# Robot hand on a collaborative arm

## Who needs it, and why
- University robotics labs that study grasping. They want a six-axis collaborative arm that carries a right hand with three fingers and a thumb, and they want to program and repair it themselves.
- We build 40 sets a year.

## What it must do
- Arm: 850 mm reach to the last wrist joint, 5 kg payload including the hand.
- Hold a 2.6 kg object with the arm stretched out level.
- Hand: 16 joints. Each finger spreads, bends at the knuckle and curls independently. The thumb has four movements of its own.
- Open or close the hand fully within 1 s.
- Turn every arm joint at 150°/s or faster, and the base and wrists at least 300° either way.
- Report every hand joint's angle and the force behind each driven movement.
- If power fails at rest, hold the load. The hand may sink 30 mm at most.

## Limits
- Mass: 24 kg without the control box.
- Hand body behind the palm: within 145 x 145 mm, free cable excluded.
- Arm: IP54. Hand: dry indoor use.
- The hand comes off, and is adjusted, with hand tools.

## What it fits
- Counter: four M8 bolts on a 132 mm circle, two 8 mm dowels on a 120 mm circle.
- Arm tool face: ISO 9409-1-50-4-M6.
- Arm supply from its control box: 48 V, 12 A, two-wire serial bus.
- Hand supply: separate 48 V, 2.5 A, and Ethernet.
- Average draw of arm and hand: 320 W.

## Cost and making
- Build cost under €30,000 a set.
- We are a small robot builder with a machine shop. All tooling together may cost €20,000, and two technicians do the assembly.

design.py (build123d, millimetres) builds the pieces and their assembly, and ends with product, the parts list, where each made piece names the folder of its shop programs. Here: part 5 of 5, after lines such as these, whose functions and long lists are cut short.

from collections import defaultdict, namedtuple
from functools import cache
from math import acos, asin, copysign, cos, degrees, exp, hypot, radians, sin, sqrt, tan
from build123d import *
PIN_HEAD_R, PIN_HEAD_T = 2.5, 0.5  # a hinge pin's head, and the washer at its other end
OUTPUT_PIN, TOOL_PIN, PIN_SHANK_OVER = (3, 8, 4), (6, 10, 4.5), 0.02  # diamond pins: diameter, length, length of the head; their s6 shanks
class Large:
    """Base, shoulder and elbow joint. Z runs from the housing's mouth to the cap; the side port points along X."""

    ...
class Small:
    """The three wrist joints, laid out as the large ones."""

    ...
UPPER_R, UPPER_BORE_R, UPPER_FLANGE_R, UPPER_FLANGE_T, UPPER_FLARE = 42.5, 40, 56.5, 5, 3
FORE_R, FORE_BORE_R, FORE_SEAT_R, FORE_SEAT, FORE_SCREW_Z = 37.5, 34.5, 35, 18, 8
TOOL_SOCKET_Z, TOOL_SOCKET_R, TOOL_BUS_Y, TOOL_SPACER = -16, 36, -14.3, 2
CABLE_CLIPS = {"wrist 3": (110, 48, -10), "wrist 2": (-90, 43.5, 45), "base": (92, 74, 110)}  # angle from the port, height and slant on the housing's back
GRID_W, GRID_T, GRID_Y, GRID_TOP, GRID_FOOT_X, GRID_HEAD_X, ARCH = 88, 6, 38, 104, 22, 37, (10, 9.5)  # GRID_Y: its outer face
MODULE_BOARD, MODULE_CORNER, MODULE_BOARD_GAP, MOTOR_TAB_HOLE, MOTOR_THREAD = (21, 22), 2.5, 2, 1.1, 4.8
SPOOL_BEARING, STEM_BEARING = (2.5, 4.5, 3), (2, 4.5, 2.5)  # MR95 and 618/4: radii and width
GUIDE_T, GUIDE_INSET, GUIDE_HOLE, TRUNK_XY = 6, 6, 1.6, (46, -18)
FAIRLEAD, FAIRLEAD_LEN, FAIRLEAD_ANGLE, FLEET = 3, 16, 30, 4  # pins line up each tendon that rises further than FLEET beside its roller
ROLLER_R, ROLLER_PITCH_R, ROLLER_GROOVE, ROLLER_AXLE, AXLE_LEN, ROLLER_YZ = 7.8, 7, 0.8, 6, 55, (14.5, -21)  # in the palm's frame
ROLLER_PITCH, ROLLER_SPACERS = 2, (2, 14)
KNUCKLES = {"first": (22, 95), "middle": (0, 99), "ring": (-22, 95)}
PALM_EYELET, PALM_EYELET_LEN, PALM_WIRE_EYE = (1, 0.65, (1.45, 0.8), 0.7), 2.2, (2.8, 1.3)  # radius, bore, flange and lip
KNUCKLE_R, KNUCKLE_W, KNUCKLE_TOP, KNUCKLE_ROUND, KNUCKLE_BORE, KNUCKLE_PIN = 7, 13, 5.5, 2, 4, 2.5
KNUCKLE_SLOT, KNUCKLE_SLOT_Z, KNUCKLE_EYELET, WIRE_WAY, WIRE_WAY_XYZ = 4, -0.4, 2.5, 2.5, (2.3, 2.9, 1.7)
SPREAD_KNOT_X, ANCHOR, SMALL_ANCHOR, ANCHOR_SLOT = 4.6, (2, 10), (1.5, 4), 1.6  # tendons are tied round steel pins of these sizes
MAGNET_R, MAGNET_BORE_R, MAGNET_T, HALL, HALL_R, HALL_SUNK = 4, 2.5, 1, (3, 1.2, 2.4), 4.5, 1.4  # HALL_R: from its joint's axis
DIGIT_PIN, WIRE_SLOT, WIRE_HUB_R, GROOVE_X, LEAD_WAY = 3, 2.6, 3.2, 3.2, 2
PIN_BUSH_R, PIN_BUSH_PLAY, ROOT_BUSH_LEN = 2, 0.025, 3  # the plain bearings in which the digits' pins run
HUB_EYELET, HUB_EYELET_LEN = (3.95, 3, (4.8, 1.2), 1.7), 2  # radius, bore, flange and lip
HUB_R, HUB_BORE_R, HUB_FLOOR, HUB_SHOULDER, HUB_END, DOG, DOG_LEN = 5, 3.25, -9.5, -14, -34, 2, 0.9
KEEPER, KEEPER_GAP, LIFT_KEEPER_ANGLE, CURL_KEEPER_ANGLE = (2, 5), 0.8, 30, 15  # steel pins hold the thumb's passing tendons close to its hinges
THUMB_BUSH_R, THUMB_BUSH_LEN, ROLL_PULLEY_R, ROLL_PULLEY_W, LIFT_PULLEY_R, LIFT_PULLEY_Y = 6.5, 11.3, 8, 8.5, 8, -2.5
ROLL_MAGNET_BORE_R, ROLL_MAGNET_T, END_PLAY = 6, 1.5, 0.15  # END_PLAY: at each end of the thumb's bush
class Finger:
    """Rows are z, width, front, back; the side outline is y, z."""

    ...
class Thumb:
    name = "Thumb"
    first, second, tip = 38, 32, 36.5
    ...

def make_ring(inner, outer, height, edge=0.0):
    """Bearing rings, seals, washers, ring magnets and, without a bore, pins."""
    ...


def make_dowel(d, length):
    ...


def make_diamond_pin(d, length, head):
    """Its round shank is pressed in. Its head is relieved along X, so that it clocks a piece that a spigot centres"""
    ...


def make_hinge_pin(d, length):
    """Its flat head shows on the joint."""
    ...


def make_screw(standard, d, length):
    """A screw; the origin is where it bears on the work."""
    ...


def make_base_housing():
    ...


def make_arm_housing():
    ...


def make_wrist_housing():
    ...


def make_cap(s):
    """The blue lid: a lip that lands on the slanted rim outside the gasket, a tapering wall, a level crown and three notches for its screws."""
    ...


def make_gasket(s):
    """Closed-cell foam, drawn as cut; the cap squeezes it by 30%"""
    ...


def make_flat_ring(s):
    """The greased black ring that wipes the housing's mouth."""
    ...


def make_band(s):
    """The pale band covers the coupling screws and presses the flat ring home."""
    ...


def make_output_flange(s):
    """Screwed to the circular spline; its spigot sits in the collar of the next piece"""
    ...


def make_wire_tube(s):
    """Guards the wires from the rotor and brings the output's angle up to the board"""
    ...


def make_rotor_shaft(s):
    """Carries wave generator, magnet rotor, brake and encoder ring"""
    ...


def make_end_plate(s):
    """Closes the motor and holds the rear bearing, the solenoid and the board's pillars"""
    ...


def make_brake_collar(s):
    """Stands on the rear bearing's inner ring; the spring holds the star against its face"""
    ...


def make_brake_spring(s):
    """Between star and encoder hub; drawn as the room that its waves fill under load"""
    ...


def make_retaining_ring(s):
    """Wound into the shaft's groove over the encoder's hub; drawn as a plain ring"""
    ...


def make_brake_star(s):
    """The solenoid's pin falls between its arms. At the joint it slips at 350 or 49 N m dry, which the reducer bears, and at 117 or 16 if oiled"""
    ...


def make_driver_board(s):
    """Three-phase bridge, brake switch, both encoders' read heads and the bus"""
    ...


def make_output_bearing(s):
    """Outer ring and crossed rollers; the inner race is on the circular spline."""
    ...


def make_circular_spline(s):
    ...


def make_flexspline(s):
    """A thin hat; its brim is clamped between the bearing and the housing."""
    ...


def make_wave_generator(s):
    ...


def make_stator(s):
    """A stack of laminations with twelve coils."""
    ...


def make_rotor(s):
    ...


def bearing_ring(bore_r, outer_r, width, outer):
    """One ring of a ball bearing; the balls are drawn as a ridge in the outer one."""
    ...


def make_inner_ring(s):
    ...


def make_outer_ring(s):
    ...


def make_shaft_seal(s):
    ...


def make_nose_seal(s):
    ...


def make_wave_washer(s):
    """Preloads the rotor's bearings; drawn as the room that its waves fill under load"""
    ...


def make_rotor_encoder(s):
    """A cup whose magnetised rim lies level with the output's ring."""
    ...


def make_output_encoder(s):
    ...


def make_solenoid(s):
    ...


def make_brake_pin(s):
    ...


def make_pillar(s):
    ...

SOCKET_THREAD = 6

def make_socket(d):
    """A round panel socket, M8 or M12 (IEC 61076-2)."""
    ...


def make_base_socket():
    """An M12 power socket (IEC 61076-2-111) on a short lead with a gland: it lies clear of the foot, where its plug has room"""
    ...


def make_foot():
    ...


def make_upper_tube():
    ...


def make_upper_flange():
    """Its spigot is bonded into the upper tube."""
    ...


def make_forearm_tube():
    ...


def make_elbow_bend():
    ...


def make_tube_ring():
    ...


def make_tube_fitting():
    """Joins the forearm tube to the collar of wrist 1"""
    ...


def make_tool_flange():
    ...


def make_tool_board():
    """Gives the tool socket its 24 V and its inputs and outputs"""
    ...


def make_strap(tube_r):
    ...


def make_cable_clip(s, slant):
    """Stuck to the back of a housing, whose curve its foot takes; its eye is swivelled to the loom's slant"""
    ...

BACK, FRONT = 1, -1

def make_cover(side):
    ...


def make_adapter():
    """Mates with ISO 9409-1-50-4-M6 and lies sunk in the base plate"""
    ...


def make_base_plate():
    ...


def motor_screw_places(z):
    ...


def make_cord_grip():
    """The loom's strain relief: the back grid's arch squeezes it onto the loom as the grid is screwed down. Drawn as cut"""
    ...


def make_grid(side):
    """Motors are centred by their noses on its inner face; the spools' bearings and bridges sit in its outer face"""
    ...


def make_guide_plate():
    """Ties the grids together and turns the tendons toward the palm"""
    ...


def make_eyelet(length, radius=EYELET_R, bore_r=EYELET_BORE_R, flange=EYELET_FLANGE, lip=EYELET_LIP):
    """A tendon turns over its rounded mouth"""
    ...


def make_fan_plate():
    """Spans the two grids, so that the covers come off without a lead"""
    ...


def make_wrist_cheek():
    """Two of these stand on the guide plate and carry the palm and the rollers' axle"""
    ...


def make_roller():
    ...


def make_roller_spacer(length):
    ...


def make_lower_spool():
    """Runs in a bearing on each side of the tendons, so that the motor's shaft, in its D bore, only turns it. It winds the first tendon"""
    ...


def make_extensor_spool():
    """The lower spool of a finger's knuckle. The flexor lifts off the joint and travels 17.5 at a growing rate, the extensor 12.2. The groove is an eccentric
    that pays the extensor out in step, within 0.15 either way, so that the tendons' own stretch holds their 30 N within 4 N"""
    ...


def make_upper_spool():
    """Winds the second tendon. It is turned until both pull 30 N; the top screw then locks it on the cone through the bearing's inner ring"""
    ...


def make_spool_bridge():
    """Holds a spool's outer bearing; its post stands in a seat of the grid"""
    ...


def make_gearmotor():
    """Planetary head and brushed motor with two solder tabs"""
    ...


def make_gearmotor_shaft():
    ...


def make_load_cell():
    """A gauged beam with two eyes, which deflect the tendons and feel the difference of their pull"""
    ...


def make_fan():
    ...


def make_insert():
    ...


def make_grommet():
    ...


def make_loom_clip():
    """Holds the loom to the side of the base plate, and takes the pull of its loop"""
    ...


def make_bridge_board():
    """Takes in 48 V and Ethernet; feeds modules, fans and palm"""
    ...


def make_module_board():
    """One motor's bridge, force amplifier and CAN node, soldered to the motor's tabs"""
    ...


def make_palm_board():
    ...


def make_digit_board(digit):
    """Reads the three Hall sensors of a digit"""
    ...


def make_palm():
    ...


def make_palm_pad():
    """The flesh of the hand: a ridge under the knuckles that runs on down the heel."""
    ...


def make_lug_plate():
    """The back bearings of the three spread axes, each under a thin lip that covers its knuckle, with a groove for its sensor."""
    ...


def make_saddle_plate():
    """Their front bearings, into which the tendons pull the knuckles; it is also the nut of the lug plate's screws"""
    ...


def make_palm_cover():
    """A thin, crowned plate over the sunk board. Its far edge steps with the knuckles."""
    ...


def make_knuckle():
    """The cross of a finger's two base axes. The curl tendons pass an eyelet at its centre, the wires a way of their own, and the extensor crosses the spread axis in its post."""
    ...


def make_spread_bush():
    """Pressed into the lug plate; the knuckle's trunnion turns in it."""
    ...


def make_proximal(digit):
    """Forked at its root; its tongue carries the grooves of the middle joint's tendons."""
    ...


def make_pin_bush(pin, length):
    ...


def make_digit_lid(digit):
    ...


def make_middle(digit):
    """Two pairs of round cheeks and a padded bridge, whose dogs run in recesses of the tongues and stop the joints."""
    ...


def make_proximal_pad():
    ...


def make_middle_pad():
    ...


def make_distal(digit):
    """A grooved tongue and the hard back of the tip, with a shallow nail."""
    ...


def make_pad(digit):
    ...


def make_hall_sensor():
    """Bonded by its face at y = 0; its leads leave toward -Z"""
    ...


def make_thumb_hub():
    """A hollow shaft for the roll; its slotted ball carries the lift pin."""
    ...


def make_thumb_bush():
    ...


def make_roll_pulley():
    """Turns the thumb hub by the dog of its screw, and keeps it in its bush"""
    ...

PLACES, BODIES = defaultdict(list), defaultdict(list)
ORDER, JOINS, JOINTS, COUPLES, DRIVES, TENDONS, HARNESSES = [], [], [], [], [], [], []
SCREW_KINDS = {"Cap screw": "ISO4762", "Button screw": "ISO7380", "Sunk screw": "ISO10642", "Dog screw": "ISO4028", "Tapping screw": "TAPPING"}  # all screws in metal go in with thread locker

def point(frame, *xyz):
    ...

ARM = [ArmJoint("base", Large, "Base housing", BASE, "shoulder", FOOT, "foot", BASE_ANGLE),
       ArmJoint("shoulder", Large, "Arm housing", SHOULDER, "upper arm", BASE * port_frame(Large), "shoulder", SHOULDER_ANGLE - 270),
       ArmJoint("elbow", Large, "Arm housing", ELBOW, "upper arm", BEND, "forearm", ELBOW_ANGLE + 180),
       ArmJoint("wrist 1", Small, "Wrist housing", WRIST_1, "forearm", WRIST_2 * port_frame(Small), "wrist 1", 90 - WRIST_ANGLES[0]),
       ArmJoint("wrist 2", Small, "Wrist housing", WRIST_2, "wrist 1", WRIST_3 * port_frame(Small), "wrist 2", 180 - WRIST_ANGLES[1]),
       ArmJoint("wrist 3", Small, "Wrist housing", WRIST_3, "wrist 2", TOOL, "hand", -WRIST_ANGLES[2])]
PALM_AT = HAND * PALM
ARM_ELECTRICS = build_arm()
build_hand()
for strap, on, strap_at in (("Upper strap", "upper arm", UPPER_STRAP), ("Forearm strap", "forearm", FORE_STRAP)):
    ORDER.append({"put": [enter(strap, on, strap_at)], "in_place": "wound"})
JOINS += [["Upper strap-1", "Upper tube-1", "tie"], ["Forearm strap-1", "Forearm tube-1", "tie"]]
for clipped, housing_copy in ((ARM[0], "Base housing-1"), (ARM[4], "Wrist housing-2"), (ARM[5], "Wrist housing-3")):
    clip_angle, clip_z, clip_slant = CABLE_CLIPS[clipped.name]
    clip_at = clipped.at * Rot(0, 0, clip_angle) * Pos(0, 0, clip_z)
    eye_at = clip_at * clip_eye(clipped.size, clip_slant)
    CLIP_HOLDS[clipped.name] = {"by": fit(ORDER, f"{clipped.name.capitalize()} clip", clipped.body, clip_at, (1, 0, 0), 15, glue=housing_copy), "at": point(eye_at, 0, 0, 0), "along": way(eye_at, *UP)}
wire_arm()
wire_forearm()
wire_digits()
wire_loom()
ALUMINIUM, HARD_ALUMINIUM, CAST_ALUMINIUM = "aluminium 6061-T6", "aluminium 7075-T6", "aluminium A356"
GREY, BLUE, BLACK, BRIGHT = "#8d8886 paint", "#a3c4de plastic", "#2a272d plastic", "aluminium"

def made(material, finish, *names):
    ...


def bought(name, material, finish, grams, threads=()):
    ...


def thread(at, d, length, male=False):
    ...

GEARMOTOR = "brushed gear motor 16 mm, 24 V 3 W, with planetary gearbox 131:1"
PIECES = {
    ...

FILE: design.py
    "Base socket": bought("M12 power socket, 4 pins, 63 V 16 A, on a lead with an M12 gland", "PA6", "black plastic", 35, [thread(Location(), 12, SOCKET_THREAD, male=True)]),
    "Tool socket": bought("panel socket M8, 8 pins, 30 V 1.5 A", "brass", "chrome", 5, [thread(Location(), 8, SOCKET_THREAD, male=True)]),
    "Upper strap": bought("hook-and-loop strap 10 x 330", "fabric", "#55504e fabric", 2),
    **{f"{name.capitalize()} clip": bought("self-adhesive swivel clip for a cable of 6, foot 14 x 14", "PA6", "black plastic", 0.5) for name in CABLE_CLIPS},
    "Forearm strap": bought("hook-and-loop strap 10 x 300", "fabric", "#55504e fabric", 2),
    **made(ALUMINIUM, BRIGHT, "Hand adapter", "Base plate", "Back grid", "Front grid", "Guide plate", "Wrist cheek", "Spool bridge"),
    **made(HARD_ALUMINIUM, "black anodised aluminium", "Lug plate"),
    **made(HARD_ALUMINIUM, BRIGHT, "Knuckle", "Thumb hub", "Roll pulley"),
    **made("aluminium 5052-H32", BRIGHT, "Fan plate"),
    **made("brass C360", "brass", "Lower spool", "Extensor spool", "Upper spool", "Spread bush", "Saddle plate"),
    **made("phosphor bronze", "bronze", "Thumb bush", "Tendon roller"),
    **made("PC", "clear", "Palm cover"),
    **made("acetal (POM)", BLACK, "Palm"),
    **made("resin", BLACK, "Back cover", "Front cover", *[f"{digit} {link}" for digit in ("Finger", "Thumb") for link in ("proximal", "lid", "middle", "distal")]),
    **made("rubber", "black rubber", "Finger pad", "Thumb pad", "Proximal pad", "Middle pad", "Palm pad"),  # polyurethane
    **made("FR4", "green", "Elbow driver board", "Tool board", "Bridge board", "Module board", "Palm board", "Finger board", "Thumb board"),
    "Gearmotor": bought(GEARMOTOR, "steel", "steel", 56, [thread(at, 1.6, MOTOR_THREAD) for at in motor_screw_places(-GRID_T)]),
    "Gearmotor shaft": bought(GEARMOTOR, "steel", "steel", 0.7),
    "Load cell": bought("strain gauge tendon load cell, 250 N, 3.3 V", "aluminium", BRIGHT, 2),
    "Fan": bought("fan 30 x 30 x 10, 24 V 1 W", "PBT", "black plastic", 8),
    "Tendon eyelet": bought("ceramic thread guide eyelet 3 x 7, bore 1.5", "ceramic", "white plastic", 0.15),
    "Grommet": bought("rubber grommet, bore 6, for a hole of 10", "rubber", "black rubber", 0.3),
    "Loom clip": bought("nylon P-clip for a cable of 6", "PA6", "black plastic", 0.3),
    "Ring magnet": bought("ring magnet 8 x 5 x 1, magnetised across", "NdFeB", "chrome", 0.2),
    "Insert": {"bought": "INSERT M3x4"},
    "Roll magnet": bought("ring magnet 16 x 12 x 1.5, magnetised across", "NdFeB", "chrome", 1),
    "Knuckle eyelet": bought("ceramic thread guide eyelet 3 x 3.5, bore 1.5", "ceramic", "white plastic", 0.08),
    "Palm eyelet": bought("ceramic thread guide eyelet 2 x 3, bore 1.3", "ceramic", "white plastic", 0.03),
    "Hub eyelet": bought("ceramic thread guide eyelet 7.9 x 3.2, bore 6", "ceramic", "white plastic", 0.3),
    "Roller axle": bought(f"hardened and ground dowel ISO 8734 {ROLLER_AXLE}x{AXLE_LEN}, 58 HRC", "bearing steel 100Cr6", "steel", 12),
    **{f"Roller spacer {length}": bought(f"nylon spacer 6.1 x 10 x {length}", "PA6", "white plastic", 0.056 * length) for length in ROLLER_SPACERS},
    "Board spacer": bought(f"nylon spacer 2.7 x 5 x {TOOL_SPACER}", "PA6", "white plastic", 0.03),
    **{f"{piece} bearing {ring} ring": bought(name, "steel", "steel", grams) for ring, grams in (("inner", 0.2), ("outer", 0.4))
       for piece, name in (("Spool", "miniature ball bearing MR95 ZZ, 5 x 9 x 3"), ("Stem", "miniature ball bearing 618/4, 4 x 9 x 2.5"))},
    "Hall sensor": bought("linear Hall sensor 3.3 V with leads", "epoxy", "black plastic", 0.02),
    **{name: {"bought": f"{standard} {name.split()[-1]}"} for name in PLACES for kind, standard in {**SCREW_KINDS, "Dowel": "ISO2338"}.items() if name.startswith(kind)},
    **{name: bought(f"stainless {name.lower()}, knurled under a flat head", "stainless steel", "steel", 1.1) for name in PLACES if name.startswith("Hinge pin")},
    **{f"Diamond pin {d}x{length}": bought(f"hardened diamond locating pin {d} x {length}, shank s6, head g6", "steel", "steel", grams) for (d, length, _), grams in ((OUTPUT_PIN, 0.35), (TOOL_PIN, 1.8))},
    **{name: bought(f"bronze plain bearing {pin:g} x {2 * PIN_BUSH_R} x {length}", "phosphor bronze", "bronze", grams) for name, pin, length, grams in (
        ("Finger pin bush", DIGIT_PIN, Finger.tongue, 0.45), ("Thumb pin bush", DIGIT_PIN, Thumb.tongue, 0.55), ("Root bush", KNUCKLE_PIN, ROOT_BUSH_LEN, 0.2),
        ("Lift bush", DIGIT_PIN, ROOT_BUSH_LEN, 0.14))},
    "Pin washer": bought("stainless shim washer 3 x 5 x 0.5", "stainless steel", "steel", 0.05),
    "Dog screw M3x4": bought("set screw with short dog point M3 x 4", "steel", "blackened steel", 0.15, [thread(Location(), 3, 4 - DOG_LEN, male=True)]),
}

GRASP = {**{f"{finger} {axis}": angle for finger in KNUCKLES for axis, angle in (("knuckle", 15), ("curl", 30), ("spread", 0))},
         "thumb roll": 35, "thumb lift": 20, "thumb curl": 10, "thumb end": 25}
RELEASE = {**{f"{finger} {axis}": angle for finger in KNUCKLES for axis, angle in (("knuckle", -35), ("curl", -18))},
           "first spread": 10, "ring spread": -10, "thumb roll": -15, "thumb lift": 0, "thumb curl": -25, "thumb end": -10}


def arm_pose(*angles):
    return {joint.name: angle for joint, angle in zip(ARM, angles)}


SHOW = [{"move": {**arm_pose(10, 25, -22, 10, -15, -60), **RELEASE}, "seconds": 1.4},
        {"move": GRASP, "seconds": 0.8},
        {"move": arm_pose(65, 10, -45, 20, -35, -60), "seconds": 1.6},
        {"move": {"wrist 3": 40, **RELEASE}, "seconds": 1},
        {"move": dict.fromkeys([*arm_pose(*range(6)), *GRASP], 0), "seconds": 1.5}]

if __name__ == "__main__":
    assembly = Compound(children=[
        *[at * make_foot() for at in PLACES["Foot"]],  # Foot
        *[at * make_base_socket() for at in PLACES["Base socket"]],  # Base socket
        *[at * make_base_housing() for at in PLACES["Base housing"]],  # Base housing
        *[at * make_shaft_seal(Large) for at in PLACES["Large shaft seal"]],  # Large shaft seal
        *[at * make_inner_ring(Large) for at in PLACES["Large bearing inner ring"]],  # Large bearing inner ring
        *[at * make_outer_ring(Large) for at in PLACES["Large bearing outer ring"]],  # Large bearing outer ring
        *[at * make_stator(Large) for at in PLACES["Large stator"]],  # Large stator
        *[at * make_rotor_shaft(Large) for at in PLACES["Large rotor shaft"]],  # Large rotor shaft
        *[at * make_rotor(Large) for at in PLACES["Large rotor"]],  # Large rotor
        *[at * make_wave_washer(Large) for at in PLACES["Large wave washer"]],  # Large wave washer
        *[at * make_end_plate(Large) for at in PLACES["Large end plate"]],  # Large end plate
        *[at * make_brake_collar(Large) for at in PLACES["Large brake collar"]],  # Large brake collar
        *[at * make_brake_star(Large) for at in PLACES["Large brake star"]],  # Large brake star
        *[at * make_brake_spring(Large) for at in PLACES["Large brake spring"]],  # Large brake spring
        *[at * make_rotor_encoder(Large) for at in PLACES["Large rotor encoder"]],  # Large rotor encoder
        *[at * make_retaining_ring(Large) for at in PLACES["Large retaining ring"]],  # Large retaining ring
        *[at * make_solenoid(Large) for at in PLACES["Large brake solenoid"]],  # Large brake solenoid
        *[at * make_brake_pin(Large) for at in PLACES["Large brake pin"]],  # Large brake pin
        *[at * make_pillar(Large) for at in PLACES["Large pillar"]],  # Large pillar
        *[at * make_wave_generator(Large) for at in PLACES["Large wave generator"]],  # Large wave generator
        *[at * make_flexspline(Large) for at in PLACES["Large flexspline"]],  # Large flexspline
        *[at * make_circular_spline(Large) for at in PLACES["Large circular spline"]],  # Large circular spline
        *[at * make_output_bearing(Large) for at in PLACES["Large output bearing"]],  # Large output bearing
        *[at * make_output_flange(Large) for at in PLACES["Large output flange"]],  # Large output flange
        *[at * make_nose_seal(Large) for at in PLACES["Large nose seal"]],  # Large nose seal
        *[at * make_wire_tube(Large) for at in PLACES["Large wire tube"]],  # Large wire tube
        *[at * make_output_encoder(Large) for at in PLACES["Large output encoder"]],  # Large output encoder
        *[at * make_driver_board(Large) for at in PLACES["Large driver board"]],  # Large driver board
        *[at * make_flat_ring(Large) for at in PLACES["Large flat ring"]],  # Large flat ring
        *[at * make_band(Large) for at in PLACES["Large band"]],  # Large band
        *[at * make_arm_housing() for at in PLACES["Arm housing"]],  # Arm housing
        *[at * make_upper_tube() for at in PLACES["Upper tube"]],  # Upper tube
        *[at * make_upper_flange() for at in PLACES["Upper flange"]],  # Upper flange
        *[at * make_driver_board(Large) for at in PLACES["Elbow driver board"]],  # Elbow driver board
        *[at * make_elbow_bend() for at in PLACES["Elbow bend"]],  # Elbow bend
        *[at * make_tube_ring() for at in PLACES["Tube ring"]],  # Tube ring
        *[at * make_forearm_tube() for at in PLACES["Forearm tube"]],  # Forearm tube
        *[at * make_tube_fitting() for at in PLACES["Tube fitting"]],  # Tube fitting
        *[at * make_wrist_housing() for at in PLACES["Wrist housing"]],  # Wrist housing
        *[at * make_shaft_seal(Small) for at in PLACES["Small shaft seal"]],  # Small shaft seal
        *[at * make_inner_ring(Small) for at in PLACES["Small bearing inner ring"]],  # Small bearing inner ring
        *[at * make_outer_ring(Small) for at in PLACES["Small bearing outer ring"]],  # Small bearing outer ring
        *[at * make_stator(Small) for at in PLACES["Small stator"]],  # Small stator
        *[at * make_rotor_shaft(Small) for at in PLACES["Small rotor shaft"]],  # Small rotor shaft
        *[at * make_rotor(Small) for at in PLACES["Small rotor"]],  # Small rotor
        *[at * make_wave_washer(Small) for at in PLACES["Small wave washer"]],  # Small wave washer
        *[at * make_end_plate(Small) for at in PLACES["Small end plate"]],  # Small end plate
        *[at * make_brake_collar(Small) for at in PLACES["Small brake collar"]],  # Small brake collar
        *[at * make_brake_star(Small) for at in PLACES["Small brake star"]],  # Small brake star
        *[at * make_brake_spring(Small) for at in PLACES["Small brake spring"]],  # Small brake spring
        *[at * make_rotor_encoder(Small) for at in PLACES["Small rotor encoder"]],  # Small rotor encoder
        *[at * make_retaining_ring(Small) for at in PLACES["Small retaining ring"]],  # Small retaining ring
        *[at * make_solenoid(Small) for at in PLACES["Small brake solenoid"]],  # Small brake solenoid
        *[at * make_brake_pin(Small) for at in PLACES["Small brake pin"]],  # Small brake pin
        *[at * make_pillar(Small) for at in PLACES["Small pillar"]],  # Small pillar
        *[at * make_wave_generator(Small) for at in PLACES["Small wave generator"]],  # Small wave generator
        *[at * make_flexspline(Small) for at in PLACES["Small flexspline"]],  # Small flexspline
        *[at * make_circular_spline(Small) for at in PLACES["Small circular spline"]],  # Small circular spline
        *[at * make_output_bearing(Small) for at in PLACES["Small output bearing"]],  # Small output bearing
        *[at * make_output_flange(Small) for at in PLACES["Small output flange"]],  # Small output flange
        *[at * make_nose_seal(Small) for at in PLACES["Small nose seal"]],  # Small nose seal
        *[at * make_wire_tube(Small) for at in PLACES["Small wire tube"]],  # Small wire tube
        *[at * make_output_encoder(Small) for at in PLACES["Small output encoder"]],  # Small output encoder
        *[at * make_driver_board(Small) for at in PLACES["Small driver board"]],  # Small driver board
        *[at * make_flat_ring(Small) for at in PLACES["Small flat ring"]],  # Small flat ring
        *[at * make_band(Small) for at in PLACES["Small band"]],  # Small band
        *[at * make_tool_flange() for at in PLACES["Tool flange"]],  # Tool flange
        *[at * make_ring(1.35, 2.5, TOOL_SPACER) for at in PLACES["Board spacer"]],  # Board spacer
        *[at * make_tool_board() for at in PLACES["Tool board"]],  # Tool board
        *[at * make_socket(8) for at in PLACES["Tool socket"]],  # Tool socket
        *[at * make_gasket(Large) for at in PLACES["Large gasket"]],  # Large gasket
        *[at * make_cap(Large) for at in PLACES["Large cap"]],  # Large cap
        *[at * make_gasket(Small) for at in PLACES["Small gasket"]],  # Small gasket
        *[at * make_cap(Small) for at in PLACES["Small cap"]],  # Small cap
        *[at * make_base_plate() for at in PLACES["Base plate"]],  # Base plate
        *[at * make_bridge_board() for at in PLACES["Bridge board"]],  # Bridge board
        *[at * make_cord_grip() for at in PLACES["Cord grip"]],  # Cord grip
        *[at * make_grid(BACK) for at in PLACES["Back grid"]],  # Back grid
        *[at * make_load_cell() for at in PLACES["Load cell"]],  # Load cell
        *[at * make_gearmotor() for at in PLACES["Gearmotor"]],  # Gearmotor
        *[at * make_gearmotor_shaft() for at in PLACES["Gearmotor shaft"]],  # Gearmotor shaft
        *[at * make_module_board() for at in PLACES["Module board"]],  # Module board
        *[at * make_extensor_spool() for at in PLACES["Extensor spool"]],  # Extensor spool
        *[at * make_upper_spool() for at in PLACES["Upper spool"]],  # Upper spool
        *[at * make_lower_spool() for at in PLACES["Lower spool"]],  # Lower spool
        *[at * make_spool_bridge() for at in PLACES["Spool bridge"]],  # Spool bridge
        *[at * bearing_ring(*SPOOL_BEARING, outer=False) for at in PLACES["Spool bearing inner ring"]],  # Spool bearing inner ring
        *[at * bearing_ring(*SPOOL_BEARING, outer=True) for at in PLACES["Spool bearing outer ring"]],  # Spool bearing outer ring
        *[at * bearing_ring(*STEM_BEARING, outer=False) for at in PLACES["Stem bearing inner ring"]],  # Stem bearing inner ring
        *[at * bearing_ring(*STEM_BEARING, outer=True) for at in PLACES["Stem bearing outer ring"]],  # Stem bearing outer ring
        *[at * make_grid(FRONT) for at in PLACES["Front grid"]],  # Front grid
        *[at * make_guide_plate() for at in PLACES["Guide plate"]],  # Guide plate
        *[at * make_eyelet(GUIDE_T) for at in PLACES["Tendon eyelet"]],  # Tendon eyelet
        *[at * make_wrist_cheek() for at in PLACES["Wrist cheek"]],  # Wrist cheek
        *[at * make_roller() for at in PLACES["Tendon roller"]],  # Tendon roller
        *[at * make_dowel(ROLLER_AXLE, AXLE_LEN) for at in PLACES["Roller axle"]],  # Roller axle
        *[at * make_roller_spacer(ROLLER_SPACERS[0]) for at in PLACES["Roller spacer 2"]],  # Roller spacer 2
        *[at * make_roller_spacer(ROLLER_SPACERS[1]) for at in PLACES["Roller spacer 14"]],  # Roller spacer 14
        *[at * make_palm() for at in PLACES["Palm"]],  # Palm
        *[at * make_palm_pad() for at in PLACES["Palm pad"]],  # Palm pad
        *[at * make_saddle_plate() for at in PLACES["Saddle plate"]],  # Saddle plate
        *[at * make_lug_plate() for at in PLACES["Lug plate"]],  # Lug plate
        *[at * make_proximal(Finger) for at in PLACES["Finger proximal"]],  # Finger proximal
        *[at * make_digit_board(Finger) for at in PLACES["Finger board"]],  # Finger board
        *[at * make_middle(Finger) for at in PLACES["Finger middle"]],  # Finger middle
        *[at * make_ring(MAGNET_BORE_R, MAGNET_R, MAGNET_T) for at in PLACES["Ring magnet"]],  # Ring magnet
        *[at * make_hall_sensor() for at in PLACES["Hall sensor"]],  # Hall sensor
        *[at * make_distal(Finger) for at in PLACES["Finger distal"]],  # Finger distal
        *[at * make_pad(Finger) for at in PLACES["Finger pad"]],  # Finger pad
        *[at * make_proximal_pad() for at in PLACES["Proximal pad"]],  # Proximal pad
        *[at * make_middle_pad() for at in PLACES["Middle pad"]],  # Middle pad
        *[at * make_digit_lid(Finger) for at in PLACES["Finger lid"]],  # Finger lid
        *[at * make_knuckle() for at in PLACES["Knuckle"]],  # Knuckle
        *[at * make_eyelet(KNUCKLE_EYELET) for at in PLACES["Knuckle eyelet"]],  # Knuckle eyelet
        *[at * make_eyelet(PALM_EYELET_LEN, *PALM_EYELET) for at in PLACES["Palm eyelet"]],  # Palm eyelet
        *[at * make_eyelet(HUB_EYELET_LEN, *HUB_EYELET) for at in PLACES["Hub eyelet"]],  # Hub eyelet
        *[at * make_spread_bush() for at in PLACES["Spread bush"]],  # Spread bush
        *[at * make_thumb_bush() for at in PLACES["Thumb bush"]],  # Thumb bush
        *[at * make_roll_pulley() for at in PLACES["Roll pulley"]],  # Roll pulley
        *[at * make_ring(ROLL_MAGNET_BORE_R, ROLL_PULLEY_R, ROLL_MAGNET_T) for at in PLACES["Roll magnet"]],  # Roll magnet
        *[at * make_proximal(Thumb) for at in PLACES["Thumb proximal"]],  # Thumb proximal
        *[at * make_digit_board(Thumb) for at in PLACES["Thumb board"]],  # Thumb board

        *[at * make_middle(Thumb) for at in PLACES["Thumb middle"]],  # Thumb middle
        *[at * make_distal(Thumb) for at in PLACES["Thumb distal"]],  # Thumb distal
        *[at * make_pad(Thumb) for at in PLACES["Thumb pad"]],  # Thumb pad
        *[at * make_digit_lid(Thumb) for at in PLACES["Thumb lid"]],  # Thumb lid
        *[at * make_thumb_hub() for at in PLACES["Thumb hub"]],  # Thumb hub
        *[at * make_palm_board() for at in PLACES["Palm board"]],  # Palm board
        *[at * make_fan_plate() for at in PLACES["Fan plate"]],  # Fan plate
        *[at * make_fan() for at in PLACES["Fan"]],  # Fan
        *[at * make_cover(BACK) for at in PLACES["Back cover"]],  # Back cover
        *[at * make_insert() for at in PLACES["Insert"]],  # Insert
        *[at * make_grommet() for at in PLACES["Grommet"]],  # Grommet
        *[at * make_loom_clip() for at in PLACES["Loom clip"]],  # Loom clip
        *[at * make_cover(FRONT) for at in PLACES["Front cover"]],  # Front cover
        *[at * make_palm_cover() for at in PLACES["Palm cover"]],  # Palm cover
        *[at * make_adapter() for at in PLACES["Hand adapter"]],  # Hand adapter
        *[at * make_strap(UPPER_R) for at in PLACES["Upper strap"]],  # Upper strap
        *[at * make_strap(FORE_R) for at in PLACES["Forearm strap"]],  # Forearm strap
        *[at * make_cable_clip(Large, CABLE_CLIPS["base"][2]) for at in PLACES["Base clip"]],  # Base clip
        *[at * make_cable_clip(Small, CABLE_CLIPS["wrist 2"][2]) for at in PLACES["Wrist 2 clip"]],  # Wrist 2 clip
        *[at * make_cable_clip(Small, CABLE_CLIPS["wrist 3"][2]) for at in PLACES["Wrist 3 clip"]],  # Wrist 3 clip
        *[at * make_screw("ISO7380", 2.5, 16) for at in PLACES["Button screw M2.5x16"]],  # Button screw M2.5x16
        *[at * make_screw("ISO7380", 2.5, 5) for at in PLACES["Button screw M2.5x5"]],  # Button screw M2.5x5
        *[at * make_screw("ISO7380", 2.5, 6) for at in PLACES["Button screw M2.5x6"]],  # Button screw M2.5x6
        *[at * make_screw("ISO7380", 2.5, 8) for at in PLACES["Button screw M2.5x8"]],  # Button screw M2.5x8
        *[at * make_screw("ISO7380", 3, 6) for at in PLACES["Button screw M3x6"]],  # Button screw M3x6
        *[at * make_screw("ISO7380", 3, 8) for at in PLACES["Button screw M3x8"]],  # Button screw M3x8
        *[at * make_screw("ISO4762", 1.6, 10) for at in PLACES["Cap screw M1.6x10"]],  # Cap screw M1.6x10
        *[at * make_screw("ISO4762", 2, 12) for at in PLACES["Cap screw M2x12"]],  # Cap screw M2x12
        *[at * make_screw("ISO4762", 2.5, 10) for at in PLACES["Cap screw M2.5x10"]],  # Cap screw M2.5x10
        *[at * make_screw("ISO4762", 2, 5) for at in PLACES["Cap screw M2x5"]],  # Cap screw M2x5
        *[at * make_screw("ISO4762", 3, 10) for at in PLACES["Cap screw M3x10"]],  # Cap screw M3x10
        *[at * make_screw("ISO4762", 3, 12) for at in PLACES["Cap screw M3x12"]],  # Cap screw M3x12
        *[at * make_screw("ISO4762", 3, 25) for at in PLACES["Cap screw M3x25"]],  # Cap screw M3x25
        *[at * make_screw("ISO4762", 4, 16) for at in PLACES["Cap screw M4x16"]],  # Cap screw M4x16
        *[at * make_screw("ISO4762", 4, 35) for at in PLACES["Cap screw M4x35"]],  # Cap screw M4x35
        *[at * make_screw("ISO4028", 3, 4) for at in PLACES["Dog screw M3x4"]],  # Dog screw M3x4
        *[at * make_dowel(*SMALL_ANCHOR) for at in PLACES["Dowel 1.5x4"]],  # Dowel 1.5x4
        *[at * make_dowel(*ANCHOR) for at in PLACES["Dowel 2x10"]],  # Dowel 2x10
        *[at * make_dowel(*KEEPER) for at in PLACES["Dowel 2x5"]],  # Dowel 2x5
        *[at * make_dowel(2.5, 8) for at in PLACES["Dowel 2.5x8"]],  # Dowel 2.5x8
        *[at * make_dowel(3, 8) for at in PLACES["Dowel 3x8"]],  # Dowel 3x8
        *[at * make_dowel(FAIRLEAD, FAIRLEAD_LEN) for at in PLACES["Dowel 3x16"]],  # Dowel 3x16
        *[at * make_diamond_pin(*OUTPUT_PIN) for at in PLACES["Diamond pin 3x8"]],  # Diamond pin 3x8
        *[at * make_diamond_pin(*TOOL_PIN) for at in PLACES["Diamond pin 6x10"]],  # Diamond pin 6x10
        *[at * make_hinge_pin(3, 18) for at in PLACES["Hinge pin 3x18"]],  # Hinge pin 3x18
        *[at * make_ring(DIGIT_PIN / 2, PIN_HEAD_R, PIN_HEAD_T) for at in PLACES["Pin washer"]],  # Pin washer
        *[at * make_pin_bush(DIGIT_PIN, Finger.tongue) for at in PLACES["Finger pin bush"]],  # Finger pin bush
        *[at * make_pin_bush(DIGIT_PIN, Thumb.tongue) for at in PLACES["Thumb pin bush"]],  # Thumb pin bush
        *[at * make_pin_bush(KNUCKLE_PIN, ROOT_BUSH_LEN) for at in PLACES["Root bush"]],  # Root bush
        *[at * make_pin_bush(DIGIT_PIN, ROOT_BUSH_LEN) for at in PLACES["Lift bush"]],  # Lift bush
        *[at * make_hinge_pin(3, 22) for at in PLACES["Hinge pin 3x22"]],  # Hinge pin 3x22
        *[at * make_hinge_pin(3, 24) for at in PLACES["Hinge pin 3x24"]],  # Hinge pin 3x24
        *[at * make_screw("ISO10642", 3, 10) for at in PLACES["Sunk screw M3x10"]],  # Sunk screw M3x10
        *[at * make_screw("ISO10642", 3, 12) for at in PLACES["Sunk screw M3x12"]],  # Sunk screw M3x12
        *[at * make_screw("ISO10642", 3, 16) for at in PLACES["Sunk screw M3x16"]],  # Sunk screw M3x16
        *[at * make_screw("ISO10642", 3, 20) for at in PLACES["Sunk screw M3x20"]],  # Sunk screw M3x20
        *[at * make_screw("ISO10642", 3, 8) for at in PLACES["Sunk screw M3x8"]],  # Sunk screw M3x8
        *[at * make_screw("ISO10642", 4, 12) for at in PLACES["Sunk screw M4x12"]],  # Sunk screw M4x12
        *[at * make_screw("ISO10642", 6, 12) for at in PLACES["Sunk screw M6x12"]],  # Sunk screw M6x12
        *[at * make_screw("TAPPING", 2, 6) for at in PLACES["Tapping screw 2x6"]],  # Tapping screw 2x6
        *[at * make_screw("TAPPING", 2, 8) for at in PLACES["Tapping screw 2x8"]],  # Tapping screw 2x8
    ])
    product = {
        "name": "Tendon hand on a six-axis collaborative arm",
        "yearly": 40,
        "pieces": PIECES,
        "bodies": dict(BODIES),
        "joins": JOINS,
        "joints": JOINTS,
        "couples": COUPLES,
        "drives": DRIVES,
        "tools": [{"on": "Palm-1", "at": point(PALM_AT, 0, -35, 75), "payload_kg": 2.6}],  # the arm's 5 kg less the hand's 2.4
        # Rails
        #   Arm 48 V, 12 A: fused in the control box, at the base socket; the "bus" harnesses chain it and RS-485 from board to board, in AWG16 up to the elbow.
        #     The controller shares these 576 W among the joints: one large joint at rated torque and full speed takes 480. The elbow's board fuses the wrists' AWG22 at 5 A.
        #     The stop button is on the control box and cuts this rail: the bridges go dead, and the springs push the brake pins in.
        #   12 V 0.1 A and 3.3 V 0.1 A: stepped down on each driver board. Tool 24 V 0.6 A: made on the tool board, for the tool socket.
        #   Hand 48 V, 2.5 A: from the hand's own supply, behind the same stop button, in the "hand loom" to the bridge board's J1, 3 A fuse and surge clamp. Ethernet: J2.
        #   Hand 24 V 4.3 A (five chains of 0.96 A at most, each on a resettable fuse), 5 V 0.35 A and 3.3 V 0.25 A: stepped down on the bridge board.
        #     Each module board and the palm board step down their own 3.3 V.
        # Loads and sensors
        #   6 arm motors: three-phase bridge of the joint's driver board, J3, "motor" harness. 6 brakes: its switch, J4, "brake" harness.
        #   12 encoders: read heads under the driver boards, with no cable.
        #   13 hand motors: H-bridge of the module board that is soldered to their tabs; 24 V and CAN come from J3 to J7 by the "feed" and "link" harnesses.
        #   13 load cells: amplifier of the module board, J3, "load cell" harness. 2 fans: bridge board, J8 and J9, "fan" harnesses.
        #   16 Hall sensors: three on each digit's board, J2 to J4 ("base", "middle" and "end sensor"), then by the "digit" harness to the palm board;
        #     four straight to the palm board ("root sensor"). The "palm trunk" joins the palm board to the bridge board, J10.
        "cables": TENDONS,
        "harnesses": HARNESSES,
        "order": ORDER,
        "show": SHOW,
        "stands": False,
        "mounted": ["Foot-1"],
        "spec": {"grams": 18400 + 2400, "volts": 48, "watts": 320, "mates": [["Foot-1", "PCD 132"], ["Tool flange-1", "PCD 50"]]},
    }
